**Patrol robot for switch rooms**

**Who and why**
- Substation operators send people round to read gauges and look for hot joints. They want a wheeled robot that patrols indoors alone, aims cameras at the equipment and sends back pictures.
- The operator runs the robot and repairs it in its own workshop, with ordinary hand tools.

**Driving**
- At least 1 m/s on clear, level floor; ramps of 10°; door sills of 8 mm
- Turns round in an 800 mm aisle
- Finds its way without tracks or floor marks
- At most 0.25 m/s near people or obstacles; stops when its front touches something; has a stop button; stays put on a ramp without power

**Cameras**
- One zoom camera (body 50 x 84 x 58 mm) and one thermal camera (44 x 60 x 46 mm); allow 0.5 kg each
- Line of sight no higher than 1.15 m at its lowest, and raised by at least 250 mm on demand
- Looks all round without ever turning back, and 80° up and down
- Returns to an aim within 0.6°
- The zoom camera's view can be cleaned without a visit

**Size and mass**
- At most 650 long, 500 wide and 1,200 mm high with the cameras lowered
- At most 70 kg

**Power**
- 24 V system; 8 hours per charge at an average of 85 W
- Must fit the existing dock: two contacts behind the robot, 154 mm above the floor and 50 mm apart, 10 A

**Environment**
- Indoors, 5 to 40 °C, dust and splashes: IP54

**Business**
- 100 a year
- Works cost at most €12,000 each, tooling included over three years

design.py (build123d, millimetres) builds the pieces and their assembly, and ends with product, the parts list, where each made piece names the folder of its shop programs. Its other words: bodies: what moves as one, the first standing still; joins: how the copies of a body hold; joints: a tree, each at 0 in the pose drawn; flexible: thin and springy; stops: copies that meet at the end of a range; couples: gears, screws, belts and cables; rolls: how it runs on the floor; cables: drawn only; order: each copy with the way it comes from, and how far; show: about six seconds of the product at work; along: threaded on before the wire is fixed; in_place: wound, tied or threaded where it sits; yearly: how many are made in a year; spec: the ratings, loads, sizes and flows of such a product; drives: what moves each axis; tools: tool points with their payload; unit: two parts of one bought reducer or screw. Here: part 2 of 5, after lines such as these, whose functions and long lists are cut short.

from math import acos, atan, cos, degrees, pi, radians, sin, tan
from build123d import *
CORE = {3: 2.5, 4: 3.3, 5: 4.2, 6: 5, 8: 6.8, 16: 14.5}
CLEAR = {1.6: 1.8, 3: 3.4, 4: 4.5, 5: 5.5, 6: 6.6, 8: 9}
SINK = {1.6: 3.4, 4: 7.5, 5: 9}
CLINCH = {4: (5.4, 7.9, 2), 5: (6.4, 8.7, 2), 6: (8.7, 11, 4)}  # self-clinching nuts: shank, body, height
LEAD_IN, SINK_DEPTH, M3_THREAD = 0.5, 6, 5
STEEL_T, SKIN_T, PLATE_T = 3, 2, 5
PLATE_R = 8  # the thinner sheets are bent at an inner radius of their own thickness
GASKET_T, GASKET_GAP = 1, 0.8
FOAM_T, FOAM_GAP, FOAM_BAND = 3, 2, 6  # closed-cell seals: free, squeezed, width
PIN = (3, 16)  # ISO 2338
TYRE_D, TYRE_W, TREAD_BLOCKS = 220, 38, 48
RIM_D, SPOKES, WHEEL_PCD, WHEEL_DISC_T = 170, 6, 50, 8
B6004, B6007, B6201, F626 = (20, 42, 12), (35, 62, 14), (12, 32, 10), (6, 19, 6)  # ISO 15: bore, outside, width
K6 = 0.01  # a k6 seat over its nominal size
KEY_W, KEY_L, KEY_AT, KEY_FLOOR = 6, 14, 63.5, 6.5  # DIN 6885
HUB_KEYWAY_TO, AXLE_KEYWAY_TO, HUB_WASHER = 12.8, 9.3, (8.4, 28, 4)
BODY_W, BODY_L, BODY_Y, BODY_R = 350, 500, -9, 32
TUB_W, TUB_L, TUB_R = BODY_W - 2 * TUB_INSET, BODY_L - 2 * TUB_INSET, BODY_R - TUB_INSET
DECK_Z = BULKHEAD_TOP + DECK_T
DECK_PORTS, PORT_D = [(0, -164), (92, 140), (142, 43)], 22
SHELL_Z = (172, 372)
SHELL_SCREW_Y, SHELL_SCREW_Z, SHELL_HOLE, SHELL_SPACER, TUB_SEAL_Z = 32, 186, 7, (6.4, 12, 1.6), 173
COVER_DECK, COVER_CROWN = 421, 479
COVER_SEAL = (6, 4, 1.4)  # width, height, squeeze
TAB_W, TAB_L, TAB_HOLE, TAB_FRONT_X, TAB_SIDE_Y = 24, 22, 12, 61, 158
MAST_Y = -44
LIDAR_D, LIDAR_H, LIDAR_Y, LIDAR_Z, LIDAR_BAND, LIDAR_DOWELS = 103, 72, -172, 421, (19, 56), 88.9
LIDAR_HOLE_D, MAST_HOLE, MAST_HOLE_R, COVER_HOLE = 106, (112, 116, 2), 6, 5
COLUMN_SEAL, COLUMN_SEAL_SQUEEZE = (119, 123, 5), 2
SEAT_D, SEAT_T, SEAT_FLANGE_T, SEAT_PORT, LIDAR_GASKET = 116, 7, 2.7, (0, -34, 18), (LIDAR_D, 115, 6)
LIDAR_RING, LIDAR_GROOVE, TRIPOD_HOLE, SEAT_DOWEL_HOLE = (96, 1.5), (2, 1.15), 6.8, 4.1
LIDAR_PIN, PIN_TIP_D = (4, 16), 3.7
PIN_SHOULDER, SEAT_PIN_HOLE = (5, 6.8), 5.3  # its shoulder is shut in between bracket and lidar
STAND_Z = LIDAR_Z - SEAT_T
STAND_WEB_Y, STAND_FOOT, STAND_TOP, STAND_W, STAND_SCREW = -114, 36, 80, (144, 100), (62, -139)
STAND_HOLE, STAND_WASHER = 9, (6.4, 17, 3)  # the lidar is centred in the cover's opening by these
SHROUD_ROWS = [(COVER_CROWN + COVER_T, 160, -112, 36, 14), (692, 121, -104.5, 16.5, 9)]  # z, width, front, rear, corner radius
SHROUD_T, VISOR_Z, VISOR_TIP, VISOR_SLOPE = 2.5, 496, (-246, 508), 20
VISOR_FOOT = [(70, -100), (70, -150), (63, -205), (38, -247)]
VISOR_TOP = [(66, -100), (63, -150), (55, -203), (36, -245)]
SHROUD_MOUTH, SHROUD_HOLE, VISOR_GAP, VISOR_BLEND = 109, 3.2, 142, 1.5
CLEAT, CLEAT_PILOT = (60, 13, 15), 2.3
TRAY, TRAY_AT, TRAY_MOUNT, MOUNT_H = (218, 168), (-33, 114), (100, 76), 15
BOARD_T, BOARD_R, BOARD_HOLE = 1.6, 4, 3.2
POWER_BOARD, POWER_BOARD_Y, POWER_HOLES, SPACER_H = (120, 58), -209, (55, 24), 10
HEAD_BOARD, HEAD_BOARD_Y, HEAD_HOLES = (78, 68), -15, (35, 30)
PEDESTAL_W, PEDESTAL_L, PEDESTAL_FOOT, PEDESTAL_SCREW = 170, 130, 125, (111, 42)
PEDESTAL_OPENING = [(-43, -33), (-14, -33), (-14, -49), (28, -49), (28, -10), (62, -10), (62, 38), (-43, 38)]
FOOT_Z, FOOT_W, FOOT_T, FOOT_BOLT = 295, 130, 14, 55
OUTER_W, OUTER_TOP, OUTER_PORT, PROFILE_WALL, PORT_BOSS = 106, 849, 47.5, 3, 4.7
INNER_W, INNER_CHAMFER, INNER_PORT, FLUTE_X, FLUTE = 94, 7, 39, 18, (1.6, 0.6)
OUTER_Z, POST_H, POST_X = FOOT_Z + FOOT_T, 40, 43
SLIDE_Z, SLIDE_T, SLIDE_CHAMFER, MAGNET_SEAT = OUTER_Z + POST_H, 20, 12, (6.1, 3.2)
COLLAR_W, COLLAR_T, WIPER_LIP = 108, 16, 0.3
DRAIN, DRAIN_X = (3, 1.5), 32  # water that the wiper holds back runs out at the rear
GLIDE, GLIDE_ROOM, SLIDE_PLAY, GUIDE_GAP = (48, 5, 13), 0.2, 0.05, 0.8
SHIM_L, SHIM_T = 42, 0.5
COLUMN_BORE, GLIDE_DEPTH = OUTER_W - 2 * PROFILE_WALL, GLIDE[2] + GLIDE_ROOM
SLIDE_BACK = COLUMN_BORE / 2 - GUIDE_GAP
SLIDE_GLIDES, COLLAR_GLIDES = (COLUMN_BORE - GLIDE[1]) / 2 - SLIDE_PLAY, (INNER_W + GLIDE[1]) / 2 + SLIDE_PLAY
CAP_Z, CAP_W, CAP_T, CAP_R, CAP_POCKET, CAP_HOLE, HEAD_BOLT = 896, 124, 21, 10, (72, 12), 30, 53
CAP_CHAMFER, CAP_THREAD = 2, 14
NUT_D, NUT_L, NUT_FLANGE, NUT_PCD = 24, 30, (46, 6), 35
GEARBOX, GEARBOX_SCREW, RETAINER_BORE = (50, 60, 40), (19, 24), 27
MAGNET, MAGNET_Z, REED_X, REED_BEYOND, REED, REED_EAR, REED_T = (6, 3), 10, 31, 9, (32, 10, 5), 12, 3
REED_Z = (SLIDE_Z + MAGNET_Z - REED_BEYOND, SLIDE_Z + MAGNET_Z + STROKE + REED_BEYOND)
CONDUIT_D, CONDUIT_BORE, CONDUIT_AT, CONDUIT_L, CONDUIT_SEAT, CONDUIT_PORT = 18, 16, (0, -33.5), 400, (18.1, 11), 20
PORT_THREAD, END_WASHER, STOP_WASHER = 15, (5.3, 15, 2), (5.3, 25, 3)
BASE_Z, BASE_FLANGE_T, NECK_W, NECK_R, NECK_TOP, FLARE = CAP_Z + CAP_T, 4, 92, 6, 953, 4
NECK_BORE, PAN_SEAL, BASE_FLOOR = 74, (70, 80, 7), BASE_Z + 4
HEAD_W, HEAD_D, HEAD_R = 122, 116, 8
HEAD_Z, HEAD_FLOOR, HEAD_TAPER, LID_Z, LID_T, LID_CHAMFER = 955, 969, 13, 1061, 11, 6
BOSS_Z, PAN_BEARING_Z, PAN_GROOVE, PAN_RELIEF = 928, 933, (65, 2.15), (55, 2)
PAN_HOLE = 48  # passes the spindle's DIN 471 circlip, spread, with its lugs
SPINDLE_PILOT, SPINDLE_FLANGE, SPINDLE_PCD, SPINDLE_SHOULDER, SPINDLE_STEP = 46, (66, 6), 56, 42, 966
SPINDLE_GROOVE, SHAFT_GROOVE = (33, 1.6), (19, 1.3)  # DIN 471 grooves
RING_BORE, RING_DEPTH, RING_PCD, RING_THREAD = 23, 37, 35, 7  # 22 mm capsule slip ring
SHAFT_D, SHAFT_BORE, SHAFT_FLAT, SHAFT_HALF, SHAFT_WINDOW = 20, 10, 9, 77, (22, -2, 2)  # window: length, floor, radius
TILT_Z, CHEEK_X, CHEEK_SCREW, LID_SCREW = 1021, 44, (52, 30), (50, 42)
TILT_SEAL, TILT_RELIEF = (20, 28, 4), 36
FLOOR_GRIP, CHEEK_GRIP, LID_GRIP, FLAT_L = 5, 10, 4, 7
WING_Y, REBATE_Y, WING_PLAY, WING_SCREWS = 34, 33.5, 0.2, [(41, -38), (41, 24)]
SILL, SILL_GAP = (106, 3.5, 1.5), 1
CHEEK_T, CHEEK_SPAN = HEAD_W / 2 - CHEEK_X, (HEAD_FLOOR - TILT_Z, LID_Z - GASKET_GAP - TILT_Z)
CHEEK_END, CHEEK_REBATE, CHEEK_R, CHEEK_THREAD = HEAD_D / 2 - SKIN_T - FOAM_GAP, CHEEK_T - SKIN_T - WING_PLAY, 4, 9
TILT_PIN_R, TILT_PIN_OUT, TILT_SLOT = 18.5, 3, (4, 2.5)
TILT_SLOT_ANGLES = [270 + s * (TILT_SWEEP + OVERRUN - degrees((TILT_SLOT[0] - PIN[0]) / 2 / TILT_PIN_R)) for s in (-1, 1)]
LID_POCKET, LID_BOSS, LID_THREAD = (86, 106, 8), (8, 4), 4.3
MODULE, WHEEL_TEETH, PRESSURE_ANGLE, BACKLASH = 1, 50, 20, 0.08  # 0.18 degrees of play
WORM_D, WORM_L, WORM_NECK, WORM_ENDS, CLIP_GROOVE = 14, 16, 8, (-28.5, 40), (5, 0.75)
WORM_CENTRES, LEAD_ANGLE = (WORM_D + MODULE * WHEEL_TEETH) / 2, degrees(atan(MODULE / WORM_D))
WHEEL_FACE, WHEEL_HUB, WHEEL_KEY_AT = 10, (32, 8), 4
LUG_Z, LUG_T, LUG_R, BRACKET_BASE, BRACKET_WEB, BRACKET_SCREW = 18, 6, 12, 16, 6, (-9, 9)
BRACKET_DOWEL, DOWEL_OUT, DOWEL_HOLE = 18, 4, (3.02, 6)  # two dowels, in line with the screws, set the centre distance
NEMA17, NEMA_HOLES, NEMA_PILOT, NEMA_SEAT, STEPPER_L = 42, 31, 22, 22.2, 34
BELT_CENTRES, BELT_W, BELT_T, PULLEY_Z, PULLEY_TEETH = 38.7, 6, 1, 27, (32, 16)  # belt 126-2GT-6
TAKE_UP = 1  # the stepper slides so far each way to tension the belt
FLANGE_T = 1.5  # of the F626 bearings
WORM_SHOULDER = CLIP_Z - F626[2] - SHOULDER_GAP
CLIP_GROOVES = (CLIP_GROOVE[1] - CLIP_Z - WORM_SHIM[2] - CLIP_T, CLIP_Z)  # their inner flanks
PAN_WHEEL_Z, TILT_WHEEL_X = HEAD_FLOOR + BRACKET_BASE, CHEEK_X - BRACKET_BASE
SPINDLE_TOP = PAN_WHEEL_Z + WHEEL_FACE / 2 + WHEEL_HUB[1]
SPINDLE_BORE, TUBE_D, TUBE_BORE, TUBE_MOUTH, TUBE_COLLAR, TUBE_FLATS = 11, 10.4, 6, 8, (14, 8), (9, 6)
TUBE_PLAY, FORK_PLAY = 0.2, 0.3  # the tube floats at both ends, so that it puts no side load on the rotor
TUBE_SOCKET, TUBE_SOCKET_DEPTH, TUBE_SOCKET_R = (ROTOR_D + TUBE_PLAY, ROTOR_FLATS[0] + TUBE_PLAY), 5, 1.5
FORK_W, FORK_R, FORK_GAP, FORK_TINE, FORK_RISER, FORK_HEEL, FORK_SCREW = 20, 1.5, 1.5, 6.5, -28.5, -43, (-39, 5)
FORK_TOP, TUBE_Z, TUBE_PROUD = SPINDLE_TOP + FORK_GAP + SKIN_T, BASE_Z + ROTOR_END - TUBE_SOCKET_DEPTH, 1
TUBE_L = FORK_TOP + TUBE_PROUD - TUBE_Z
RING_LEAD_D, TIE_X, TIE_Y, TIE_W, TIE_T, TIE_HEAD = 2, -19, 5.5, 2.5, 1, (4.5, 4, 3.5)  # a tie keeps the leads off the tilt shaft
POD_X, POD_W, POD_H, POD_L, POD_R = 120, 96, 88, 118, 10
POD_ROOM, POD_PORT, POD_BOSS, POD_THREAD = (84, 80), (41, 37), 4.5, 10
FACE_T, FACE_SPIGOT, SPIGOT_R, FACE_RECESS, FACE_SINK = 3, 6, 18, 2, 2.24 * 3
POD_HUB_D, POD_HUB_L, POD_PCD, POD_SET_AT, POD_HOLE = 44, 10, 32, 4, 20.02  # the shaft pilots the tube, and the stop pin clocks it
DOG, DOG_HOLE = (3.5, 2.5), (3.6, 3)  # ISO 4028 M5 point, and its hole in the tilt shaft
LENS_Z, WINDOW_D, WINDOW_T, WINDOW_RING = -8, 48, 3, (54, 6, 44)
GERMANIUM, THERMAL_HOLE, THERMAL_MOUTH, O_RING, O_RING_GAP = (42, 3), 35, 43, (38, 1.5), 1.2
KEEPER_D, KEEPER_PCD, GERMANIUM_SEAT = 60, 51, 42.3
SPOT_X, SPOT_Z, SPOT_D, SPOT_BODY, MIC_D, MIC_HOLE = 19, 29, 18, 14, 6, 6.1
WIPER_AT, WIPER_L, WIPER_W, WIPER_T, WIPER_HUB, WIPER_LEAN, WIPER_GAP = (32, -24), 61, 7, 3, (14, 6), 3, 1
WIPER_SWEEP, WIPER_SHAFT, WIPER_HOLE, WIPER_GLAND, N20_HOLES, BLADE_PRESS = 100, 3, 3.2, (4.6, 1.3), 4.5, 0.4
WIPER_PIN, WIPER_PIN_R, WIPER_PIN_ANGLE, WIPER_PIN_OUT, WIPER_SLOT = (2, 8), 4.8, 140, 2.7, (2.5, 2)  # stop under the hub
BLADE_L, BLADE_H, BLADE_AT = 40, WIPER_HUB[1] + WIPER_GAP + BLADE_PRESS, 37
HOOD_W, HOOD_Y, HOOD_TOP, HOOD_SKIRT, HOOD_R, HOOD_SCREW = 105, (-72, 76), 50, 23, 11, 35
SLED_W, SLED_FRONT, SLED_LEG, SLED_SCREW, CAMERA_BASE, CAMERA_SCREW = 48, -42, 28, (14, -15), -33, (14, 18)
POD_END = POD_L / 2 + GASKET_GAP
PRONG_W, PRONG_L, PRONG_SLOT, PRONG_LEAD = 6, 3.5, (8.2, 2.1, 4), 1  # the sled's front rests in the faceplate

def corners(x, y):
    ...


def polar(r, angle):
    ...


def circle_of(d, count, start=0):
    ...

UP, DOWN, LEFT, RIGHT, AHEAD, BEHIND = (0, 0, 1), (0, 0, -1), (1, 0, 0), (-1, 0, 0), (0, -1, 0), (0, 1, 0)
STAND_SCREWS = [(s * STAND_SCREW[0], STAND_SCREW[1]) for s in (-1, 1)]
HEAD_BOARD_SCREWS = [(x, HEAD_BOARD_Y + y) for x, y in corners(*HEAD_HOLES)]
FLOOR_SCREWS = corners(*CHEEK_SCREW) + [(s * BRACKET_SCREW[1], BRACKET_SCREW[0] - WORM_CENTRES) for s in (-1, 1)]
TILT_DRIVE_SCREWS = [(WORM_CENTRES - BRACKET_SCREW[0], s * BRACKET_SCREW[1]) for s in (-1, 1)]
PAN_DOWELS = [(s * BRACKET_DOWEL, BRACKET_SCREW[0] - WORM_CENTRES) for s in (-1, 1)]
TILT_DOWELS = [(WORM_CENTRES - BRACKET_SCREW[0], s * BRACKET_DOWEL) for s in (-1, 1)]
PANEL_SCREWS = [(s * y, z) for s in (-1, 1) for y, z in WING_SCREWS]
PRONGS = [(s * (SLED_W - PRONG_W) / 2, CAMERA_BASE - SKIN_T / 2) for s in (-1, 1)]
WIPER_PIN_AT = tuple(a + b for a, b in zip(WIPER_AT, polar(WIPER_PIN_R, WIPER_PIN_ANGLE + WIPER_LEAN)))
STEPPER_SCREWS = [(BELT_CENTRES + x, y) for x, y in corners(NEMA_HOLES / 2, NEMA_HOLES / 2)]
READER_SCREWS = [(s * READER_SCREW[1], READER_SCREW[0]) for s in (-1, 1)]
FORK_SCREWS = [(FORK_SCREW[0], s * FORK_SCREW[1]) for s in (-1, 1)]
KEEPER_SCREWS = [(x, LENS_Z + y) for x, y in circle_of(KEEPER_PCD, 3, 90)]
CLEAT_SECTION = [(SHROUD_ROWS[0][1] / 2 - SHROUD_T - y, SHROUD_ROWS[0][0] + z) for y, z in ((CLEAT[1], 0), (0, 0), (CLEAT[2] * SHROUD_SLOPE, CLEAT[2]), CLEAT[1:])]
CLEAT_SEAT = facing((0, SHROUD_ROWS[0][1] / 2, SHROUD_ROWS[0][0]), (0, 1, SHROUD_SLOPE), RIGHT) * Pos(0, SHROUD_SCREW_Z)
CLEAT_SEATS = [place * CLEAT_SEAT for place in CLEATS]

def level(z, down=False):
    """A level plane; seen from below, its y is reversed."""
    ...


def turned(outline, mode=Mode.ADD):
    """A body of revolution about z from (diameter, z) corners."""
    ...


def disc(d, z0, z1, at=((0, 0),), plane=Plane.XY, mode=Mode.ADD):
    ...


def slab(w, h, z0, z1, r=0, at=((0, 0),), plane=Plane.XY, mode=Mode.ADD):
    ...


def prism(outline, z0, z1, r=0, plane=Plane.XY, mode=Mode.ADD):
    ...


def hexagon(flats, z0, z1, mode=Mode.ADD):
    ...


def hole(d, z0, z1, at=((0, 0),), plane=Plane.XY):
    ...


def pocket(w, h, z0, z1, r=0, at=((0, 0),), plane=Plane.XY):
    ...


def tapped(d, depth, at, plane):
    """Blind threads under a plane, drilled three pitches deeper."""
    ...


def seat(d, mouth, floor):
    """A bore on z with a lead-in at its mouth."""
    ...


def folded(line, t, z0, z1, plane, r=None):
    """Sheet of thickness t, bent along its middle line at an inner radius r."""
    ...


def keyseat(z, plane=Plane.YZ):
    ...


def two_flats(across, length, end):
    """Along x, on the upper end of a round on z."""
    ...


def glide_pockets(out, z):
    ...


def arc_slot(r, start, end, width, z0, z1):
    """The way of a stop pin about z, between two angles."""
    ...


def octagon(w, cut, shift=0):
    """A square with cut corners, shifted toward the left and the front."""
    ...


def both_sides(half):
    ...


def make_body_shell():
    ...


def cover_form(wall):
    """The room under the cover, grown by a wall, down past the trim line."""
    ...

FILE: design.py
def make_tab_gasket():
    with BuildPart() as gasket:
        slab(TAB_W, 2 * (TAB_L - TAB_HOLE) - 1, 0, GASKET_T, 1)
        hole(CLEAR[4], 0, GASKET_T)
    return gasket.part


def shroud_form(inset):
    with BuildPart() as form:
        for z, w, front, rear, r in SHROUD_ROWS:
            with BuildSketch(level(z)), Locations((0, (front + rear) / 2)):
                RectangleRounded(w - 2 * inset, rear - front - 2 * inset, r - inset)
        loft(ruled=True)
        if inset:
            split(bisect_by=level(SHROUD_ROWS[1][0] - inset), keep=Keep.BOTTOM)
        fillet(form.edges().group_by(Axis.Z)[-1], max(3 - inset, 1))
    return form.part


def visor_form(inset):
    roof = Plane(Pos(0, VISOR_TIP[0], VISOR_TIP[1] - inset) * Rot(VISOR_SLOPE, 0, 0))
    top = [(x, (y - VISOR_TIP[0]) / cos(radians(VISOR_SLOPE))) for x, y in VISOR_TOP]
    with BuildPart() as form:
        for plane, outline in ((level(VISOR_Z), VISOR_FOOT), (roof, top)):
            side = [(x - inset, y + inset * k / 3) for k, (x, y) in enumerate(outline)]
            other = [(-x, y) for x, y in reversed(side)]
            with BuildSketch(plane):
                with BuildLine():
                    Spline(*side)
                    Line(side[-1], other[0])
                    Spline(*other)
                    Line(other[-1], side[0])
                make_face()
        loft(ruled=True)
        fillet(form.edges().filter_by(lambda e: e.center().Z > VISOR_Z + 1 and e.center().Y < VISOR_FOOT[1][1]), 6 - inset)
    return form.part


def visored_form(inset):
    """Shroud and visor, blended where they meet."""
    with BuildPart() as form:
        add([shroud_form(inset), visor_form(inset)])
        fillet(form.edges(Select.NEW).filter_by(lambda e: e.center().Z > VISOR_Z + 1), VISOR_BLEND + inset)
    return form.part


def sight_gap(reach=1):
    """The shroud's front wall is open under the visor."""
    with BuildPart() as gap:
        prism(both_sides([(VISOR_GAP / 2 + 1, SHROUD_ROWS[0][0] - 1), (VISOR_GAP / 2, VISOR_Z)]), -VISOR_FOOT[0][1], reach - SHROUD_ROWS[0][2], plane=Plane.XZ)
    return gap.part


def shroud_moulding():
    top = SHROUD_ROWS[1][0]
    with BuildPart() as shroud:
        add(visored_form(0))
        add(visored_form(SHROUD_T), mode=Mode.SUBTRACT)
        add(sight_gap(), mode=Mode.SUBTRACT)
        pocket(SHROUD_MOUTH, SHROUD_MOUTH, top - SHROUD_T - 0.1, top, 5, [(0, MAST_Y)])
    return shroud.part


def make_shroud():
    with BuildPart() as shroud:
        add(shroud_moulding())
        for seat in CLEAT_SEATS:
            hole(SHROUD_HOLE, -SHROUD_T - 1, 1, plane=Plane(seat))
    return shroud.part


def make_column_seal():
    bore = OUTER_W - 2 * COLUMN_SEAL_SQUEEZE
    with BuildPart() as seal:
        slab(*COLUMN_SEAL[:2], 0, COLUMN_SEAL[2], 10, [(0, MAST_HOLE[2])])
        pocket(bore, bore, 0, COLUMN_SEAL[2], 2)
        pocket(1.5, 7, 0, COLUMN_SEAL[2], at=[(REED_X, bore / 2)])
    return seal.part


def make_cleat():
    with BuildPart() as cleat:
        prism(CLEAT_SECTION, -CLEAT[0] / 2, CLEAT[0] / 2, plane=Plane.YZ)
        hole(CLEAT_PILOT, -2 * CLEAT[1], 0, plane=Plane(CLEAT_SEAT))
    return cleat.part


def make_lidar_bracket():
    low, high = DECK_Z + PLATE_T / 2, STAND_Z - PLATE_T / 2
    wide, narrow = STAND_W[0] / 2, STAND_W[1] / 2
    with BuildPart() as bracket:
        folded([(STAND_WEB_Y - STAND_FOOT, low), (STAND_WEB_Y, low), (STAND_WEB_Y, high), (STAND_WEB_Y - STAND_TOP, high)], PLATE_T, -wide, wide, Plane.YZ, PLATE_R)
        prism(both_sides([(wide, DECK_Z - 1), (wide, DECK_Z + 30), (narrow, STAND_Z - 40), (narrow, STAND_Z + 1)]), 0, BODY_L, plane=Plane.XZ, mode=Mode.INTERSECT)
        hole(STAND_HOLE, DECK_Z, DECK_Z + PLATE_T, STAND_SCREWS)
        hole(TRIPOD_HOLE, STAND_Z - PLATE_T, STAND_Z, [(0, LIDAR_Y)])  # 1/4-20 UNC tripod screw
        hole(4, STAND_Z - PLATE_T, STAND_Z, [(s * LIDAR_DOWELS / 2, LIDAR_Y) for s in (-1, 1)])
    return bracket.part


def make_lidar_seat():
    inside, outside, floor = LIDAR_RING[0], LIDAR_RING[0] + 2 * LIDAR_GROOVE[0], SEAT_T - LIDAR_GROOVE[1]
    with BuildPart() as plate:
        disc(SEAT_D, 0, SEAT_FLANGE_T)
        disc(LIDAR_D, 0, SEAT_T)
        turned([(inside, floor), (outside, floor), (outside, SEAT_T), (inside, SEAT_T)], Mode.SUBTRACT)
        hole(TRIPOD_HOLE, 0, SEAT_T)
        hole(SEAT_DOWEL_HOLE, 0, SEAT_T, [(LIDAR_DOWELS / 2, 0)])
        hole(SEAT_PIN_HOLE, 0, SEAT_T, [(-LIDAR_DOWELS / 2, 0)])
        hole(SEAT_PORT[2], 0, SEAT_T, [SEAT_PORT[:2]])
    return plate.part


def make_lidar_gasket():
    with BuildPart() as gasket:
        disc(LIDAR_GASKET[1], 0, LIDAR_GASKET[2])
        hole(LIDAR_GASKET[0], 0, LIDAR_GASKET[2])
    return gasket.part


def bare_board(size, holes):
    with BuildPart() as board:
        slab(*size, 0, BOARD_T, BOARD_R)
        hole(BOARD_HOLE, 0, BOARD_T, corners(*holes))
    return board.part


def make_power_board():
    return bare_board(POWER_BOARD, POWER_HOLES)


def make_head_board():
    return bare_board(HEAD_BOARD, HEAD_HOLES)


# ---- Lift column
def make_pedestal():
    x, low, high = (PEDESTAL_W - PLATE_T) / 2, DECK_Z + PLATE_T / 2, FOOT_Z - PLATE_T / 2
    with BuildPart() as pedestal:
        folded(both_sides([(PEDESTAL_FOOT, low), (x, low), (x, high)]), PLATE_T, -PEDESTAL_L / 2, PEDESTAL_L / 2, Plane.XZ, PLATE_R)
        prism(PEDESTAL_OPENING, high - PLATE_T, FOOT_Z, 4, mode=Mode.SUBTRACT)
        hole(CLEAR[8], high - PLATE_T, FOOT_Z, corners(FOOT_BOLT, FOOT_BOLT))
        hole(7, DECK_Z, low + PLATE_T, corners(*PEDESTAL_SCREW))
    return pedestal.part


def make_column_foot():
    with BuildPart() as foot:
        slab(FOOT_W, FOOT_W, 0, FOOT_T, 8)
        hole(RETAINER_BORE, 0, FOOT_T)
        seat(B6201[1], FOOT_T, FOOT_T - B6201[2])
        hole(8, 0, FOOT_T, corners(FOOT_BOLT, FOOT_BOLT))
        hole(CLEAR[5], 0, FOOT_T, corners(OUTER_PORT, OUTER_PORT))
        hole(SINK[5], 0, SINK_DEPTH, corners(OUTER_PORT, OUTER_PORT))
        hole(CLEAR[4], 0, FOOT_T, corners(*GEARBOX_SCREW))
        hole(5, 0, FOOT_T, [(-POST_X, 0), (POST_X, 0)])
        hole(CONDUIT_BORE, 0, FOOT_T, [CONDUIT_AT])
        hole(CONDUIT_SEAT[0], FOOT_T - CONDUIT_SEAT[1], FOOT_T, [CONDUIT_AT])
    return foot.part


def make_bearing_retainer():
    with BuildPart() as retainer:
        slab(*GEARBOX[:2], 0, STEEL_T, 6)
        hole(RETAINER_BORE, 0, STEEL_T)
        hole(CONDUIT_PORT, 0, STEEL_T, [CONDUIT_AT])
        hole(CLEAR[4], 0, STEEL_T, corners(*GEARBOX_SCREW))
    return retainer.part


def make_conduit():
    with BuildPart() as conduit:
        disc(CONDUIT_D, 0, CONDUIT_L)
        hole(CONDUIT_BORE, 0, CONDUIT_L)
    return conduit.part


def ported_room(outline, ports, boss):
    """The void of a hollow profile, with a boss round each screw port."""
    with BuildSketch() as room:
        Polygon(*outline, align=None)
        with Locations(*ports):
            Circle(boss, mode=Mode.SUBTRACT)
    return room.faces().sort_by(SortBy.AREA)[-1]


def column_profile(w, outside, room, port, length):
    with BuildPart() as profile:
        with BuildSketch():
            add(outside)
            add(ported_room(room, corners(port, port), PORT_BOSS), mode=Mode.SUBTRACT)
            with Locations(*corners(port, port)):
                Circle(CORE[5] / 2, mode=Mode.SUBTRACT)
            with Locations(*corners(FLUTE_X, w / 2)):
                Rectangle(FLUTE[0], 2 * FLUTE[1], mode=Mode.SUBTRACT)
        extrude(amount=length)
        hole(5, 0, PORT_THREAD, corners(port, port))
        hole(5, length - PORT_THREAD, length, corners(port, port))
    return profile.part


def make_outer_column():
    inside = COLUMN_BORE / 2
    with BuildSketch() as outside:
        RectangleRounded(OUTER_W, OUTER_W, 4)
    with BuildPart() as column:
        add(column_profile(OUTER_W, outside.sketch, corners(inside, inside), OUTER_PORT, OUTER_TOP - OUTER_Z))
        hole(3, -OUTER_W, 0, [(REED_X, z - OUTER_Z + s * REED_EAR) for z in REED_Z for s in (-1, 1)], Plane.XZ)
    return column.part


def make_inner_column():
    with BuildSketch() as outside:
        Polygon(*octagon(INNER_W, INNER_CHAMFER), align=None)
        fillet(outside.vertices(), 3)
    return column_profile(INNER_W, outside.sketch, octagon(INNER_W - 2 * PROFILE_WALL, INNER_CHAMFER + 1), INNER_PORT, CAP_Z - SLIDE_Z - SLIDE_T)


def make_slide_block():
    with BuildPart() as block:
        prism(octagon(2 * SLIDE_BACK, SLIDE_CHAMFER), 0, SLIDE_T, 2)
        glide_pockets(SLIDE_GLIDES, SLIDE_T - GLIDE_DEPTH)
        hole(NUT_D + 1, 0, SLIDE_T)
        hole(5, 0, SLIDE_T, circle_of(NUT_PCD, 4, 45))
        hole(CLEAR[5], 0, SLIDE_T, corners(INNER_PORT, INNER_PORT))
        hole(SINK[5], 0, SINK_DEPTH, corners(INNER_PORT, INNER_PORT))
        hole(CONDUIT_PORT, 0, SLIDE_T, [CONDUIT_AT])
        hole(MAGNET_SEAT[0], -SLIDE_BACK, MAGNET_SEAT[1] - SLIDE_BACK, [(REED_X, MAGNET_Z)], Plane.XZ)
    return block.part


def make_glide():
    with BuildPart() as glide:
        with BuildSketch():
            SlotOverall(*GLIDE[:2])
        extrude(amount=GLIDE[2])
        chamfer(glide.edges().filter_by(Plane.XY), LEAD_IN)
    return glide.part


def make_glide_shim():
    with BuildPart() as shim:
        slab(SHIM_L, GLIDE[2], 0, SHIM_T, 1)
    return shim.part


def make_collar():
    with BuildPart() as collar:
        slab(COLLAR_W, COLLAR_W, 0, COLLAR_T, 5)
        prism(octagon(INNER_W + 2 * GUIDE_GAP, INNER_CHAMFER), 0, COLLAR_T, 3.5, mode=Mode.SUBTRACT)
        chamfer(collar.edges().group_by(Axis.Z)[-1], LEAD_IN)
        glide_pockets(COLLAR_GLIDES, 0)
        pocket(DRAIN[0], COLLAR_W - INNER_W, 0, DRAIN[1], at=[(s * DRAIN_X, COLLAR_W / 2) for s in (-1, 1)])
        hole(CLEAR[5], 0, COLLAR_T, corners(OUTER_PORT, OUTER_PORT))
    return collar.part


def make_column_wiper():
    with BuildPart() as wiper:
        slab(COLLAR_W - 1, COLLAR_W - 1, 0, GASKET_T, 4.5)
        prism(octagon(INNER_W - 2 * WIPER_LIP, INNER_CHAMFER), 0, GASKET_T, 3, mode=Mode.SUBTRACT)
        slab(FLUTE[0] + WIPER_LIP, 2 * (FLUTE[1] + WIPER_LIP), 0, GASKET_T, at=corners(FLUTE_X, INNER_W / 2))  # tongues fill the flutes
        hole(CLEAR[5], 0, GASKET_T, corners(OUTER_PORT, OUTER_PORT))
    return wiper.part


def make_column_cap():
    with BuildPart() as cap:
        slab(CAP_W, CAP_W, 0, CAP_T, CAP_R)
        chamfer(cap.edges().group_by(Axis.Z)[0], CAP_CHAMFER)
        hole(CAP_POCKET[0], CAP_T - CAP_POCKET[1], CAP_T)
        hole(CAP_HOLE, 0, CAP_T)
        hole(CLEAR[5], 0, CAP_T, corners(INNER_PORT, INNER_PORT))
        hole(SINK[5], CAP_T - SINK_DEPTH, CAP_T, corners(INNER_PORT, INNER_PORT))
        tapped(5, CAP_THREAD, corners(HEAD_BOLT, HEAD_BOLT), level(CAP_T))
    return cap.part


# ---- Head
def make_pan_base():
    shoulder = BASE_Z + BASE_FLANGE_T
    with BuildPart() as base:
        slab(CAP_W, CAP_W, BASE_Z, shoulder, CAP_R)
        chamfer(base.edges().group_by(Axis.Z)[-1], BASE_FLANGE_T - 1)
        slab(NECK_W, NECK_W, shoulder, NECK_TOP, NECK_R)
        fillet(base.faces().filter_by(Plane.XY).sort_by(Axis.Z)[1].inner_wires()[0].edges(), FLARE)
        hole(SPINDLE_PILOT, BASE_Z, BASE_FLOOR)
        hole(NECK_BORE, BASE_FLOOR, NECK_TOP)
        seat(PAN_SEAL[1], NECK_TOP, NECK_TOP - PAN_SEAL[2])
        hole(CLEAR[4], BASE_Z, BASE_FLOOR, circle_of(SPINDLE_PCD, 4, 45))
        hole(CLEAR[5], BASE_Z, shoulder, corners(HEAD_BOLT, HEAD_BOLT))
    return base.part


SPINDLE_OUTLINE = [(SHAFT_D - 1, SPINDLE_TOP), (SHAFT_D - 0.02, SPINDLE_TOP - LEAD_IN), (SHAFT_D - 0.02, SPINDLE_STEP), (B6007[0] - 1.5, SPINDLE_STEP),
                   (B6007[0] + K6, SPINDLE_STEP - 1), (B6007[0] + K6, PAN_BEARING_Z), (SPINDLE_SHOULDER, PAN_BEARING_Z),
                   (SPINDLE_SHOULDER, BASE_FLOOR + SPINDLE_FLANGE[1]), (SPINDLE_FLANGE[0], BASE_FLOOR + SPINDLE_FLANGE[1]), (SPINDLE_FLANGE[0], BASE_FLOOR),
                   (SPINDLE_PILOT - 0.05, BASE_FLOOR), (SPINDLE_PILOT - 0.05, BASE_Z + LEAD_IN), (SPINDLE_PILOT - 1, BASE_Z)]


def make_pan_spindle():
    with BuildPart() as spindle:
        turned([(0, SPINDLE_TOP), *SPINDLE_OUTLINE, (0, BASE_Z)])
        seat(SPINDLE_BORE, SPINDLE_TOP, BASE_Z)
        seat(RING_BORE, BASE_Z, BASE_Z + RING_DEPTH)
        low, high = PAN_BEARING_Z + 2 * B6007[2], PAN_BEARING_Z + 2 * B6007[2] + SPINDLE_GROOVE[1]
        turned([(SPINDLE_GROOVE[0], low), (B6007[1], low), (B6007[1], high), (SPINDLE_GROOVE[0], high)], Mode.SUBTRACT)
        hole(4, BASE_FLOOR, PAN_BEARING_Z, circle_of(SPINDLE_PCD, 4, 45))
        tapped(3, RING_THREAD, circle_of(RING_PCD, 3), level(BASE_Z, down=True))
        pocket(SHAFT_D, 4, SPINDLE_TOP - WHEEL_HUB[1], SPINDLE_TOP, at=[(0, SHAFT_FLAT + 2)])
        keyseat(PAN_WHEEL_Z + WHEEL_KEY_AT)
    return spindle.part


TUBE_OUTLINE = [(TUBE_D - 2 * LEAD_IN, TUBE_L), (TUBE_D, TUBE_L - LEAD_IN), (TUBE_D, TUBE_COLLAR[1]), TUBE_COLLAR, (TUBE_COLLAR[0], 0)]


def make_rotor_tube():
    """It stands on the slip ring's rotor; its collar is shut in under the floor of the spindle's counterbore."""
    with BuildPart() as tube:
        turned([(0, TUBE_L), *TUBE_OUTLINE, (0, 0)])
        pocket(*TUBE_SOCKET, 0, TUBE_SOCKET_DEPTH, TUBE_SOCKET_R)
        chamfer(tube.faces().sort_by(Axis.Z)[0].inner_wires()[0].edges(), LEAD_IN)
        with Locations(level(TUBE_L)):
            CounterSinkHole(TUBE_BORE / 2, TUBE_MOUTH / 2, counter_sink_angle=90)
        two_flats(*TUBE_FLATS, TUBE_L)
    return tube.part


def make_rotor_fork():
    foot, arm = HEAD_FLOOR + SKIN_T / 2, FORK_TOP - SKIN_T / 2
    with BuildPart() as fork:
        folded([(FORK_HEEL, foot), (FORK_RISER, foot), (FORK_RISER, arm), (FORK_TINE, arm)], SKIN_T, -FORK_W / 2, FORK_W / 2, Plane.XZ)
        pocket(4 * FORK_TINE, TUBE_FLATS[0] + FORK_PLAY, SPINDLE_TOP, FORK_TOP, FORK_R, [(FORK_TINE, 0)])
        ends = fork.edges().filter_by(Axis.Z).group_by(Axis.X)
        fillet(ends[0] + ends[-1], FORK_R)
        hole(CLEAR[3], HEAD_FLOOR, FORK_TOP, FORK_SCREWS + [(TIE_X, s * TIE_Y) for s in (-1, 1)])
    return fork.part

def make_head_floor():
    shoulder = PAN_BEARING_Z + 2 * B6007[2]
    with BuildPart() as floor:
        slab(HEAD_W, HEAD_D, HEAD_Z, HEAD_FLOOR)
        chamfer(floor.edges().group_by(Axis.Z)[0], HEAD_TAPER)
        slab(HEAD_W, HEAD_D, HEAD_Z, HEAD_FLOOR, HEAD_R, mode=Mode.INTERSECT)
        turned([(0, BOSS_Z), (PAN_SEAL[0] - 2, BOSS_Z), (PAN_SEAL[0], BOSS_Z + 1), (PAN_SEAL[0], HEAD_Z), (0, HEAD_Z)])
        seat(B6007[1], BOSS_Z, shoulder)
        hole(PAN_GROOVE[0], PAN_BEARING_Z - PAN_GROOVE[1], PAN_BEARING_Z)  # DIN 472 groove
        hole(PAN_RELIEF[0], shoulder, shoulder + PAN_RELIEF[1])
        hole(PAN_HOLE, shoulder, HEAD_FLOOR)
        hole(CLEAR[4], HEAD_Z, HEAD_FLOOR, FLOOR_SCREWS)
        hole(SINK[4], HEAD_Z, HEAD_FLOOR - FLOOR_GRIP, FLOOR_SCREWS)
        hole(PIN[0], HEAD_Z, HEAD_FLOOR, PAN_DOWELS)
        tapped(3, M3_THREAD, READER_SCREWS + FORK_SCREWS, level(HEAD_FLOOR))
    return floor.part


def cheek():
    """A side wall of the head: z runs outward along the tilt axis from its inner face, y is up."""
    low, high = CHEEK_SPAN
    with BuildPart() as wall:
        slab(2 * CHEEK_END, high - low, 0, CHEEK_REBATE, at=[(0, (low + high) / 2)])
        fillet(wall.edges().filter_by(Axis.Y).group_by(Axis.Z)[-1], CHEEK_R)
        slab(2 * REBATE_Y, high - low, 0, CHEEK_T, at=[(0, (low + high) / 2)])
        tapped(3, M3_THREAD, PANEL_SCREWS, level(CHEEK_REBATE))
        arc_slot(TILT_PIN_R, *TILT_SLOT_ANGLES, TILT_SLOT[0], CHEEK_T - TILT_SLOT[1], CHEEK_T)
        seat(B6004[1], 0, B6004[2])
        hole(TILT_RELIEF, 0, CHEEK_T - TILT_SEAL[2])
        seat(TILT_SEAL[1], CHEEK_T, 0)
        tapped(4, CHEEK_THREAD, [(s * CHEEK_SCREW[1], CHEEK_SCREW[0] - CHEEK_X) for s in (-1, 1)], Plane.XZ.offset(-low))
        tapped(4, CHEEK_THREAD, [(s * LID_SCREW[1], LID_SCREW[0] - CHEEK_X) for s in (-1, 1)], Plane((0, high, 0), RIGHT, BEHIND))
    return wall.part


def make_left_cheek():
    with BuildPart() as wall:
        add(cheek())
        hole(CLEAR[4], 0, HEAD_W, TILT_DRIVE_SCREWS)
        hole(SINK[4], CHEEK_GRIP, HEAD_W, TILT_DRIVE_SCREWS)
        hole(PIN[0], 0, CHEEK_T, TILT_DOWELS)
    return wall.part


def make_right_cheek():
    with BuildPart() as wall:
        add(cheek())
        tapped(3, M3_THREAD, [(x, -y) for x, y in READER_SCREWS], level(0, down=True))
    return wall.part


def make_head_panel():
    """The rear one, about the middle of the tilt axis."""
    x, y = (HEAD_W - SKIN_T) / 2, (HEAD_D - SKIN_T) / 2
    with BuildPart() as panel:
        folded(both_sides([(x, WING_Y), (x, y)]), SKIN_T, CHEEK_SPAN[0] + SILL_GAP, CHEEK_SPAN[1], Plane.XY, HEAD_R - SKIN_T)
        hole(CLEAR[3], -HEAD_W, HEAD_W, WING_SCREWS, Plane.YZ)
    return panel.part


def make_cheek_seal():
    low, high = CHEEK_SPAN[0] + SILL[2], CHEEK_SPAN[1]
    with BuildPart() as seal:
        slab(FOAM_BAND, high - low, 0, FOAM_T, at=[(0, (low + high) / 2)])
    return seal.part


def make_sill_seal():
    with BuildPart() as seal:
        slab(*SILL[:2], 0, SILL[2])
    return seal.part


def make_head_lid():
    with BuildPart() as lid:
        slab(HEAD_W, HEAD_D, 0, LID_T, HEAD_R)
        chamfer(lid.edges().group_by(Axis.Z)[-1], LID_CHAMFER)
        pocket(*LID_POCKET[:2], 0, LID_BOSS[1], 5)
        with BuildSketch(level(LID_BOSS[1])) as hollow:
            RectangleRounded(*LID_POCKET[:2], 5)
            with Locations(*[(x * (1 + LID_BOSS[0] / abs(x)), y) for x, y in HEAD_BOARD_SCREWS[2:]]):
                SlotOverall(3 * LID_BOSS[0], LID_BOSS[0], mode=Mode.SUBTRACT)
            with Locations(*[(x * (1 + LID_BOSS[0] / abs(x)), y - LID_BOSS[0]) for x, y in HEAD_BOARD_SCREWS[:2]]):
                RectangleRounded(3 * LID_BOSS[0], 3 * LID_BOSS[0], LID_BOSS[0] / 2, mode=Mode.SUBTRACT)
            offset(amount=-3.5)
            offset(amount=3.5)
        extrude(hollow.sketch, LID_POCKET[2] - LID_BOSS[1], dir=UP, mode=Mode.SUBTRACT)
        tapped(3, LID_THREAD, [(x, -y) for x, y in HEAD_BOARD_SCREWS], level(LID_BOSS[1], down=True))
        hole(CLEAR[4], 0, LID_T, corners(*LID_SCREW))
        hole(SINK[4], LID_GRIP, LID_T, corners(*LID_SCREW))
    return lid.part


def make_lid_gasket():
    with BuildPart() as gasket:
        slab(HEAD_W - 1, HEAD_D - 1, 0, GASKET_T, HEAD_R)
        pocket(2 * CHEEK_X, 2 * CHEEK_END, 0, GASKET_T, 3)
        hole(CLEAR[4], 0, GASKET_T, corners(*LID_SCREW))
    return gasket.part


SHAFT_FLATS = [TILT_WHEEL_X + (WHEEL_FACE + WHEEL_HUB[1]) / 2] + [s * (POD_X - POD_W / 2 - POD_HUB_L + POD_SET_AT) for s in (-1, 1)]


def make_tilt_shaft():
    """Along z; its window and flats face +x, its keyseat -y."""
    with BuildPart() as shaft:
        disc(SHAFT_D, -SHAFT_HALF, SHAFT_HALF)
        hole(SHAFT_BORE, -SHAFT_HALF, SHAFT_HALF)
        chamfer(shaft.edges().filter_by(GeomType.CIRCLE), LEAD_IN)
        for s in (-1, 1):
            near, far = s * (CHEEK_X - SHAFT_GROOVE[1]), s * CHEEK_X
            turned([(SHAFT_GROOVE[0], near), (SHAFT_D + 1, near), (SHAFT_D + 1, far), (SHAFT_GROOVE[0], far)], Mode.SUBTRACT)
        pocket(SHAFT_D, SHAFT_WINDOW[0], -SHAFT_D, SHAFT_D, SHAFT_WINDOW[2], [(SHAFT_WINDOW[1] + SHAFT_D / 2, 0)], Plane.XZ)
        pocket(2 * SHAFT_D, FLAT_L, SHAFT_FLAT, SHAFT_D, at=[(0, z) for z in SHAFT_FLATS], plane=Plane.YZ)
        hole(DOG_HOLE[0], SHAFT_FLAT - DOG_HOLE[1], SHAFT_D, [(0, z) for z in SHAFT_FLATS[1:]], Plane.YZ)
        keyseat(TILT_WHEEL_X + WHEEL_KEY_AT, Plane.XZ)
    return shaft.part


def make_drive_bracket():
    half, outer = NEMA17 / 2, LUG_Z + LUG_T
    root, tip, web = BELT_CENTRES - half, BELT_CENTRES + half, BRACKET_WEB - BRACKET_BASE
    with BuildPart() as bracket:
        prism([(-BRACKET_BASE, -outer), (LUG_R, -outer), (LUG_R, -LUG_Z), (web, -LUG_Z), (web, LUG_Z), (tip, LUG_Z), (tip, outer), (-BRACKET_BASE, outer)],
              -half, half, plane=Plane.XZ)
        fillet(bracket.edges().filter_by(Axis.Y).group_by(Axis.X)[1], 5.5)
        pocket(root + BRACKET_BASE, half, -outer, outer, at=[((root - BRACKET_BASE) / 2, LUG_R + half / 2)])
        seat(F626[1], outer, -outer)
        with BuildSketch(level(LUG_Z)):  # NEMA 17 face
            for d, spots in ((NEMA_SEAT, [(BELT_CENTRES, 0)]), (CLEAR[3], STEPPER_SCREWS)):
                with Locations(*spots):
                    SlotCenterToCenter(2 * TAKE_UP, d)
        extrude(amount=LUG_T, mode=Mode.SUBTRACT)
        hole(4, -BRACKET_BASE, web, [(BRACKET_SCREW[0], s * BRACKET_SCREW[1]) for s in (-1, 1)], Plane.YZ)
        hole(DOWEL_HOLE[0], -BRACKET_BASE, DOWEL_HOLE[1] - BRACKET_BASE, [(BRACKET_SCREW[0], s * BRACKET_DOWEL) for s in (-1, 1)], Plane.YZ)
    return bracket.part


def worm_end(s):
    """The outline of the worm's lower (-1) or upper (1) half, from its end to its middle."""
    end, shoulder, tip = abs(WORM_ENDS[s > 0]), WORM_SHOULDER, WORM_D + 2 * MODULE
    return [(d, s * z) for d, z in ((F626[0] - 1, end), (F626[0], end - LEAD_IN), (F626[0], shoulder), (WORM_NECK, shoulder), (WORM_NECK, WORM_L / 2 + 3),
                                    (tip, WORM_L / 2 - 1), (tip, 0))]


def make_worm():
    lead, slope = pi * MODULE, tan(radians(PRESSURE_ANGLE))
    start = -4.5 * lead  # a tooth faces the wheel at z = 0
    flank = [(WORM_D / 2 + h * MODULE, lead / 4 + h * MODULE * slope) for h in (-1.25, 1.2)]
    with BuildPart() as groove:
        with BuildSketch(Plane.XZ):
            Polygon(*flank, *[(r, -z) for r, z in reversed(flank)], align=None)
        with BuildLine():
            Helix(lead, lead, WORM_D / 2)
        sweep(is_frenet=True)
    with BuildPart() as worm:
        turned([(0, WORM_ENDS[0]), *worm_end(-1)[:-1], *worm_end(1)[-2::-1], (0, WORM_ENDS[1])])
        for s, near in zip((-1, 1), CLIP_GROOVES):  # DIN 6799 grooves
            far = near + s * CLIP_GROOVE[1]
            turned([(CLIP_GROOVE[0], near), (WORM_NECK, near), (WORM_NECK, far), (CLIP_GROOVE[0], far)], Mode.SUBTRACT)
        for k in range(9):
            add(Pos(0, 0, start + k * lead) * Rot(0, 0, 90) * groove.part, mode=Mode.SUBTRACT)
    return worm.part


def wheel_teeth():
    """The wheel's involute outline, with a tooth on +x."""
    pitch_r, angle = MODULE * WHEEL_TEETH / 2, radians(PRESSURE_ANGLE)

    def half_tooth(r):
        a = acos(pitch_r * cos(angle) / r)
        return degrees((pi * MODULE / 2 - BACKLASH) / (2 * pitch_r) + tan(angle) - angle - tan(a) + a)

    radii, step = (pitch_r - 1.25 * MODULE, pitch_r, pitch_r + MODULE), 360 / WHEEL_TEETH
    with BuildSketch() as teeth:
        with BuildLine():
            for k in range(WHEEL_TEETH):
                rise, fall = ([polar(r, k * step + s * half_tooth(r)) for r in radii] for s in (-1, 1))
                ThreePointArc(*rise)
                Line(rise[-1], fall[-1])
                ThreePointArc(*fall[::-1])
                Line(fall[0], polar(radii[0], (k + 1) * step - half_tooth(radii[0])))
        make_face()
    return teeth.face()


def make_worm_wheel():
    twist = degrees(WHEEL_FACE * tan(radians(LEAD_ANGLE)) / (MODULE * WHEEL_TEETH))
    top, teeth = WHEEL_FACE / 2 + WHEEL_HUB[1], wheel_teeth()
    with BuildPart() as wheel:
        loft([Pos(0, 0, s * WHEEL_FACE / 2) * Rot(0, 0, s * twist) * teeth for s in (-1, 1)], ruled=True)
        disc(WHEEL_HUB[0], 0, top)
        seat(SHAFT_D, -WHEEL_FACE / 2, top)
        pocket(HUB_KEYWAY_TO, KEY_W, -WHEEL_FACE / 2, top, at=[(HUB_KEYWAY_TO / 2, 0)])
        hole(4, -WHEEL_HUB[0], 0, [(0, top - WHEEL_HUB[1] / 2)], Plane.XZ)
    return wheel.part


# ---- Pods; tube, plates and gaskets are drawn with z along the line of sight and y up
def make_pod_tube():
    with BuildPart() as tube:
        with BuildSketch():
            RectangleRounded(POD_W, POD_H, POD_R)
            add(ported_room(corners(POD_ROOM[0] / 2, POD_ROOM[1] / 2), corners(*POD_PORT), POD_BOSS), mode=Mode.SUBTRACT)
            with Locations(*corners(*POD_PORT)):
                Circle(CORE[3] / 2, mode=Mode.SUBTRACT)
        extrude(amount=POD_L / 2, both=True)
        for s in (-1, 1):
            hole(3, s * (POD_L / 2 - POD_THREAD), s * POD_L / 2, corners(*POD_PORT))
        hole(POD_HOLE, -POD_W, 0, plane=Plane.YZ)
        hole(DOWEL_HOLE[0], -POD_W, 0, [(-TILT_PIN_R, 0)], Plane.YZ)
        hole(4, -POD_W, 0, circle_of(POD_PCD, 4, 45), Plane.YZ)
        hole(3, -POD_H, 0, [(0, -HOOD_SCREW), (0, HOOD_SCREW)], Plane.XZ)
    return tube.part


POD_HUB_OUTLINE = [(POD_HUB_D - 2, 0), (POD_HUB_D, 1), (POD_HUB_D, POD_HUB_L)]
POD_HUB_BORE = [(SHAFT_D + 1, 0), (SHAFT_D + 0.02, LEAD_IN), (SHAFT_D + 0.02, POD_HUB_L)]


def make_pod_hub():
    with BuildPart() as hub:
        turned(POD_HUB_OUTLINE + POD_HUB_BORE[::-1])
        hole(CLEAR[4], 0, POD_HUB_L, circle_of(POD_PCD, 4, 45))
        hole(SINK[4], 0, POD_SET_AT, circle_of(POD_PCD, 4, 45))
        hole(5, -POD_HUB_D, 0, [(0, POD_SET_AT)], Plane.XZ)
        hole(PIN[0], 0, POD_HUB_L, [(0, -TILT_PIN_R)])
    return hub.part


def pod_plate():
    with BuildPart() as plate:
        slab(POD_W, POD_H, 0, FACE_T, POD_R)
        chamfer(plate.edges().group_by(Axis.Z)[-1], LEAD_IN)
        slab(POD_ROOM[0] - 0.6, POD_ROOM[1] - 0.6, -FACE_SPIGOT, 0, SPIGOT_R)
        chamfer(plate.edges().group_by(Axis.Z)[0], LEAD_IN)
        with Locations(level(FACE_T)), Locations(*corners(*POD_PORT)):
            CounterSinkHole(CLEAR[3] / 2, FACE_SINK / 2, counter_sink_angle=90)  # ISO 10642 head
    return plate.part


def make_pod_cap():
    with BuildPart() as cap:
        add(pod_plate())
        tapped(3, M3_THREAD, [(s * SLED_SCREW[0], -SLED_SCREW[1]) for s in (-1, 1)], level(-FACE_SPIGOT, down=True))
    return cap.part


def faceplate():
    with BuildPart() as plate:
        add(pod_plate())
        with BuildSketch(level(-FACE_SPIGOT)), Locations(*PRONGS):
            SlotOverall(*PRONG_SLOT[:2])
        extrude(amount=PRONG_SLOT[2], mode=Mode.SUBTRACT)
        chamfer([edge for mouth in plate.faces().sort_by(Axis.Z)[0].inner_wires() for edge in mouth.edges()], PRONG_LEAD)
    return plate.part


def make_zoom_faceplate():
    spots, motor_screws = [(-SPOT_X, SPOT_Z), (SPOT_X, SPOT_Z)], [(WIPER_AT[0], WIPER_AT[1] + s * N20_HOLES) for s in (-1, 1)]
    with BuildPart() as plate:
        add(faceplate())
        hole(WINDOW_RING[0], FACE_T - WINDOW_RING[1], FACE_T, [(0, LENS_Z)])
        hole(WINDOW_RING[2], -FACE_SPIGOT, FACE_T, [(0, LENS_Z)])
        hole(SPOT_D, FACE_T - FACE_RECESS, FACE_T, spots)
        hole(SPOT_BODY, -FACE_SPIGOT, FACE_T, spots)
        hole(WIPER_HOLE, -FACE_SPIGOT, FACE_T, [WIPER_AT])
        hole(WIPER_PIN[0], -FACE_SPIGOT, FACE_T, [WIPER_PIN_AT])
        hole(WIPER_GLAND[0], -FACE_SPIGOT, WIPER_GLAND[1] - FACE_SPIGOT, [WIPER_AT])
        hole(CLEAR[1.6], -FACE_SPIGOT, FACE_T, motor_screws)  # N20 gearmotor face
        hole(SINK[1.6], FACE_T - FACE_RECESS, FACE_T, motor_screws)
    return plate.part


def make_thermal_faceplate():
    with BuildPart() as plate:
        add(faceplate())
        with Locations((0, LENS_Z, FACE_T)):
            CounterSinkHole(THERMAL_HOLE / 2, THERMAL_MOUTH / 2, counter_sink_angle=90)
        hole(GERMANIUM_SEAT, -FACE_SPIGOT, GERMANIUM[1] + O_RING_GAP - FACE_SPIGOT, [(0, LENS_Z)])
        tapped(3, M3_THREAD, [(x, -y) for x, y in KEEPER_SCREWS], level(-FACE_SPIGOT, down=True))
        hole(MIC_HOLE, -FACE_SPIGOT, FACE_T, [(0, SPOT_Z)])
    return plate.part


WINDOW_RING_OUTLINE = [(WINDOW_RING[0] - 0.7, WINDOW_RING[1]), (WINDOW_RING[0] - 0.1, WINDOW_RING[1] - 0.3), (WINDOW_RING[0] - 0.1, 0)]
WINDOW_RING_BORE = [(WINDOW_D + 0.2, WINDOW_RING[1]), (WINDOW_D + 0.2, WINDOW_RING[1] - WINDOW_T), (WINDOW_RING[2], WINDOW_RING[1] - WINDOW_T), (WINDOW_RING[2], 0)]


def make_window_ring():
    with BuildPart() as ring:
        turned(WINDOW_RING_OUTLINE + WINDOW_RING_BORE[::-1])
    return ring.part


def make_window_keeper():
    with BuildPart() as keeper:
        disc(KEEPER_D, 0, SKIN_T, [(0, LENS_Z)])
        hole(THERMAL_HOLE + 2, 0, SKIN_T, [(0, LENS_Z)])
        hole(CLEAR[3], 0, SKIN_T, KEEPER_SCREWS)
    return keeper.part


def make_pod_gasket():
    with BuildPart() as gasket:
        slab(POD_W - 0.6, POD_H - 0.6, 0, GASKET_T, POD_R)
        pocket(*POD_ROOM, 0, GASKET_T, SPIGOT_R)
        hole(CLEAR[3], 0, GASKET_T, corners(*POD_PORT))
    return gasket.part


def make_hood():
    x, z = (HOOD_W - SKIN_T) / 2, HOOD_TOP - SKIN_T / 2
    with BuildPart() as hood:
        folded(both_sides([(x, HOOD_SKIRT), (x, z)]), SKIN_T, -HOOD_Y[1], -HOOD_Y[0], Plane.XZ, HOOD_R)
        fillet(hood.edges().filter_by(Axis.X).group_by(Axis.Z)[0], 6)
        hole(CLEAR[3], 0, HOOD_TOP, [(0, -HOOD_SCREW), (0, HOOD_SCREW)])
    return hood.part


def make_camera_sled():
    y, z = POD_END - FACE_SPIGOT - SKIN_T / 2, CAMERA_BASE - SKIN_T / 2
    tip = FACE_SPIGOT - POD_END - PRONG_L
    with BuildPart() as sled:
        folded([(tip, z), (y, z), (y, z + SLED_LEG)], SKIN_T, -SLED_W / 2, SLED_W / 2, Plane.YZ)
        pocket(SLED_W - 2 * PRONG_W, 2 * (SLED_FRONT - tip), z - SKIN_T, z + SKIN_T, 3, [(0, tip)])
        hole(CLEAR[3], z - SKIN_T, z + SKIN_T, corners(*CAMERA_SCREW))
        hole(CLEAR[3], -POD_END, 0, [(s * SLED_SCREW[0], SLED_SCREW[1]) for s in (-1, 1)], Plane.XZ)
    return sled.part


def make_wiper_arm():
    with BuildPart() as arm:
        with BuildSketch(level(WIPER_HUB[1] - WIPER_T)) as outline:
            Circle(WIPER_HUB[0] / 2)
            with Locations((0, WIPER_L / 2)):
                SlotOverall(WIPER_L, WIPER_W, rotation=90)
            fillet(outline.vertices().filter_by_position(Axis.Y, 1, WIPER_HUB[0]), 4)
        extrude(amount=WIPER_T)
        disc(WIPER_HUB[0], 0, WIPER_HUB[1])
        hole(WIPER_SHAFT, 0, WIPER_HUB[1])
        arc_slot(WIPER_PIN_R, WIPER_PIN_ANGLE - WIPER_SWEEP, WIPER_PIN_ANGLE, WIPER_SLOT[0], 0, WIPER_SLOT[1])
        tapped(3, WIPER_HUB[0] / 2 + 1, [(0, WIPER_HUB[1] / 2)], Plane.XZ.offset(WIPER_HUB[0] / 2))
    return arm.part


def make_wiper_blade():
    with BuildPart() as blade:
        slab(BLADE_L, BLADE_H, 0, GASKET_T)
    return blade.part


# ---- Standard parts
def shank(d, length):
    tip = min(0.12 * d, 0.6)
    return [(0, -length), (d - 2 * tip, -length), (d, tip - length)]


def make_cap_screw(d, length):  # ISO 4762
    head, key = {1.6: (3, 1.5), 3: (5.5, 2.5), 4: (7, 3), 5: (8.5, 4), 6: (10, 5), 6.35: (9.5, 4.76), 8: (13, 6)}[d]
    with BuildPart() as screw:
        turned([*shank(d, length), (d, 0), (head, 0), (head, 0.9 * d), (head - 0.2 * d, d), (0, d)])
        hexagon(key, 0.45 * d, d, Mode.SUBTRACT)
    return screw.part


def make_button_screw(d, length):  # ISO 7380
    head, key = {3: (5.7, 2), 4: (7.6, 2.5), 5: (9.5, 3), 6: (10.5, 4), 8: (14, 5)}[d]
    with BuildPart() as screw:
        turned([*shank(d, length), (d, 0), (head, 0), (head, 0.08 * d), (0.9 * head, 0.22 * d), (0.7 * head, 0.42 * d), (0.45 * head, 0.55 * d), (0, 0.55 * d)])
        hexagon(key, 0.22 * d, d, Mode.SUBTRACT)
    return screw.part


def make_countersunk_screw(d, length):  # ISO 10642
    with BuildPart() as screw:
        turned([*shank(d, length), (d, -0.62 * d), (2.24 * d, 0), (0, 0)])
        hexagon({3: 2, 4: 2.5}[d], -0.44 * d, 0, Mode.SUBTRACT)
    return screw.part


def make_set_screw(d, length):  # ISO 4026
    with BuildPart() as screw:
        turned([*shank(d, length), (d, 0), (0, 0)])
        hexagon(d / 2, -0.39 * min(length, 5), 0, Mode.SUBTRACT)
    return screw.part


def make_dog_screw(d, length):  # ISO 4028
    with BuildPart() as screw:
        turned([(0, -length), (DOG[0], -length), (DOG[0], DOG[1] - length), (d, DOG[1] - length), (d, 0), (0, 0)])
        hexagon(d / 2, -3, 0, Mode.SUBTRACT)
    return screw.part


def make_tapping_screw(d, length):  # ISO 7049
    with BuildPart() as screw:
        turned([(0, -length), (0.6, -length), (d, 0.8 * d - length), (d, 0), (5.5, 0), (5.5, 1.4), (3.6, 2.4), (0, 2.4)])
        pocket(2.8, 0.7, 1.1, 3)
        pocket(0.7, 2.8, 1.1, 3)
    return screw.part


def make_nut(d, flats, height):
    with BuildPart() as nut:
        hexagon(flats, 0, height)
        hole(d, 0, height)
    return nut.part


def make_clinch_nut(d):
    neck, body, height = CLINCH[d]
    with BuildPart() as nut:
        turned([(d, -0.9), (neck, -0.9), (neck, 0), (body, 0), (body, height), (d, height)])
    return nut.part


def make_ring(bore, outside, width):
    """Washers, spacers, windows, magnets and dowels."""
    with BuildPart() as ring:
        turned([(bore, 0), (outside, 0), (outside, width), (bore, width)])
    return ring.part


def make_stepped_pin(d, length):
    with BuildPart() as pin:
        disc(d + 0.01, 0, PLATE_T)  # m6
        disc(PIN_SHOULDER[0], PLATE_T, PLATE_T + PIN_SHOULDER[1])
        disc(PIN_TIP_D, 0, length)
        chamfer(pin.edges().sort_by(Axis.Z)[-1], LEAD_IN)
    return pin.part


def race_split(bore, outside):
    return round(bore + 0.32 * (outside - bore), 1)


def make_inner_ring(bore, outside, width):
    with BuildPart() as ring:
        add(make_ring(bore, race_split(bore, outside), width))
        chamfer(ring.edges().filter_by(GeomType.CIRCLE).group_by(SortBy.RADIUS)[0], 0.3)
    return ring.part


def make_outer_ring(bore, outside, width, flange=0):
    with BuildPart() as ring:
        disc(outside, 0, width)
        chamfer(ring.edges().filter_by(GeomType.CIRCLE), 0.3)
        if flange:
            disc(flange, width - FLANGE_T, width)
        hole(race_split(bore, outside) + 0.1, 0, width)
    return ring.part


def make_circlip(bore, outside, thickness, gap):
    with BuildPart() as clip:
        add(make_ring(bore, outside, thickness))
        pocket(outside, gap, 0, thickness, at=[(outside / 2, 0)])
    return clip.part


def make_lip_seal(bore, outside, width):
    wall = (outside - bore) / 4
    with BuildPart() as seal:
        turned([(bore, 1), (bore + wall, 1), (bore + wall, width - 1), (outside - wall, width - 1), (outside - wall, 0), (outside, 0), (outside, width), (bore + 0.6, width), (bore, 2)])
    return seal.part


def make_key():  # DIN 6885 A
    with BuildPart() as key:
        with BuildSketch(Plane.YZ):
            SlotOverall(KEY_L, KEY_W, rotation=90)
        extrude(amount=KEY_W)
    return key.part


def make_o_ring(bore, cord):
    with BuildPart() as ring:
        Torus((bore + cord) / 2, cord / 2)
    return ring.part


def make_spacer(d, flats, height):
    with BuildPart() as spacer:
        hexagon(flats, 0, height)
        turned([*shank(d, 2 * d), (d, 0), (0, 0)])
        hole(d, height - 2.5 * d, height)
    return spacer.part


def make_rubber_mount():
    with BuildPart() as mount:
        turned([*shank(4, 8), (4, 0), (15, 0), (15, MOUNT_H), (0, MOUNT_H)])
        hole(4, MOUNT_H - 7, MOUNT_H)
    return mount.part


def make_grommet(sheet):
    with BuildPart() as grommet:
        turned([(PORT_D - 4, -1.5), (PORT_D + 2, -1.5), (PORT_D + 2, 0), (PORT_D, 0), (PORT_D, sheet), (PORT_D + 4, sheet), (PORT_D + 4, sheet + 1.5), (PORT_D - 4, sheet + 1.5)])
    return grommet.part


def make_bush(d, length=STEEL_T):
    with BuildPart() as bush:
        turned([(d - 3, -length), (d, -length), (d, 0), (d + 3, 0), (d + 3, 1.5), (d - 3, 1.5)])
    return bush.part


def make_cover_seal():  # a plain strip along the shell's upper edge, drawn as the cover bends it
    with BuildPart() as seal:
        slab(BODY_W + 10, BODY_L + 10, SHELL_Z[1], SHELL_Z[1] + COVER_SEAL[1], BODY_R, [(0, BODY_Y)])
        pocket(BODY_W - 2 * COVER_SEAL[0], BODY_L - 2 * COVER_SEAL[0], SHELL_Z[1], COVER_DECK, BODY_R + 4, [(0, BODY_Y)])
        add(cover_form(COVER_SEAL[2]), mode=Mode.INTERSECT)
        add(make_body_shell(), mode=Mode.SUBTRACT)
    return seal.part


def make_tub_seal():  # its bevel leads the shell in
    with BuildPart() as seal:
        slab(TUB_W + 2 * FOAM_T, TUB_L + 2 * FOAM_T, 0, FOAM_BAND, TUB_R + FOAM_T)
        chamfer(seal.edges().group_by(Axis.Z)[-1], FOAM_GAP)
        pocket(TUB_W, TUB_L, 0, FOAM_BAND, TUB_R)
    return seal.part


def make_shell_spacer():  # ISO 7090
    with BuildPart() as washer:
        disc(SHELL_SPACER[1], 0, SHELL_SPACER[2])
        chamfer(washer.edges().group_by(Axis.Z)[-1], SHELL_SPACER[2] / 2)
        hole(SHELL_SPACER[0], 0, SHELL_SPACER[2])
    return washer.part


# ---- Bought units
def make_tyre():
    r, half, bead = TYRE_D / 2, TYRE_W / 2, RIM_D / 2
    with BuildPart() as tyre:
        with BuildSketch(Plane.XZ):
            with BuildLine():
                for s in (-1, 1):
                    Polyline((bead - 4, 0), (bead - 4, s * (half - 5)), (bead, s * (half - 5)), (bead, s * (half - 3)))
                    ThreePointArc((bead, s * (half - 3)), (bead + 11, s * half), (r - 5, s * (half - 2)))
                    ThreePointArc((r - 5, s * (half - 2)), (r - 1.5, s * (half - 7)), (r, s * 4))
                    Polyline((r, s * 4), (r, s), (r - 2.5, s), (r - 2.5, 0))
            make_face()
        revolve(axis=Axis.Z)
        for s in (-1, 1):
            with BuildSketch(level(s * 3.5)):
                with PolarLocations(r, TREAD_BLOCKS, 90 / TREAD_BLOCKS * s):
                    Rectangle(9, 3.5)
            extrude(amount=s * half, mode=Mode.SUBTRACT)
    return tyre.part
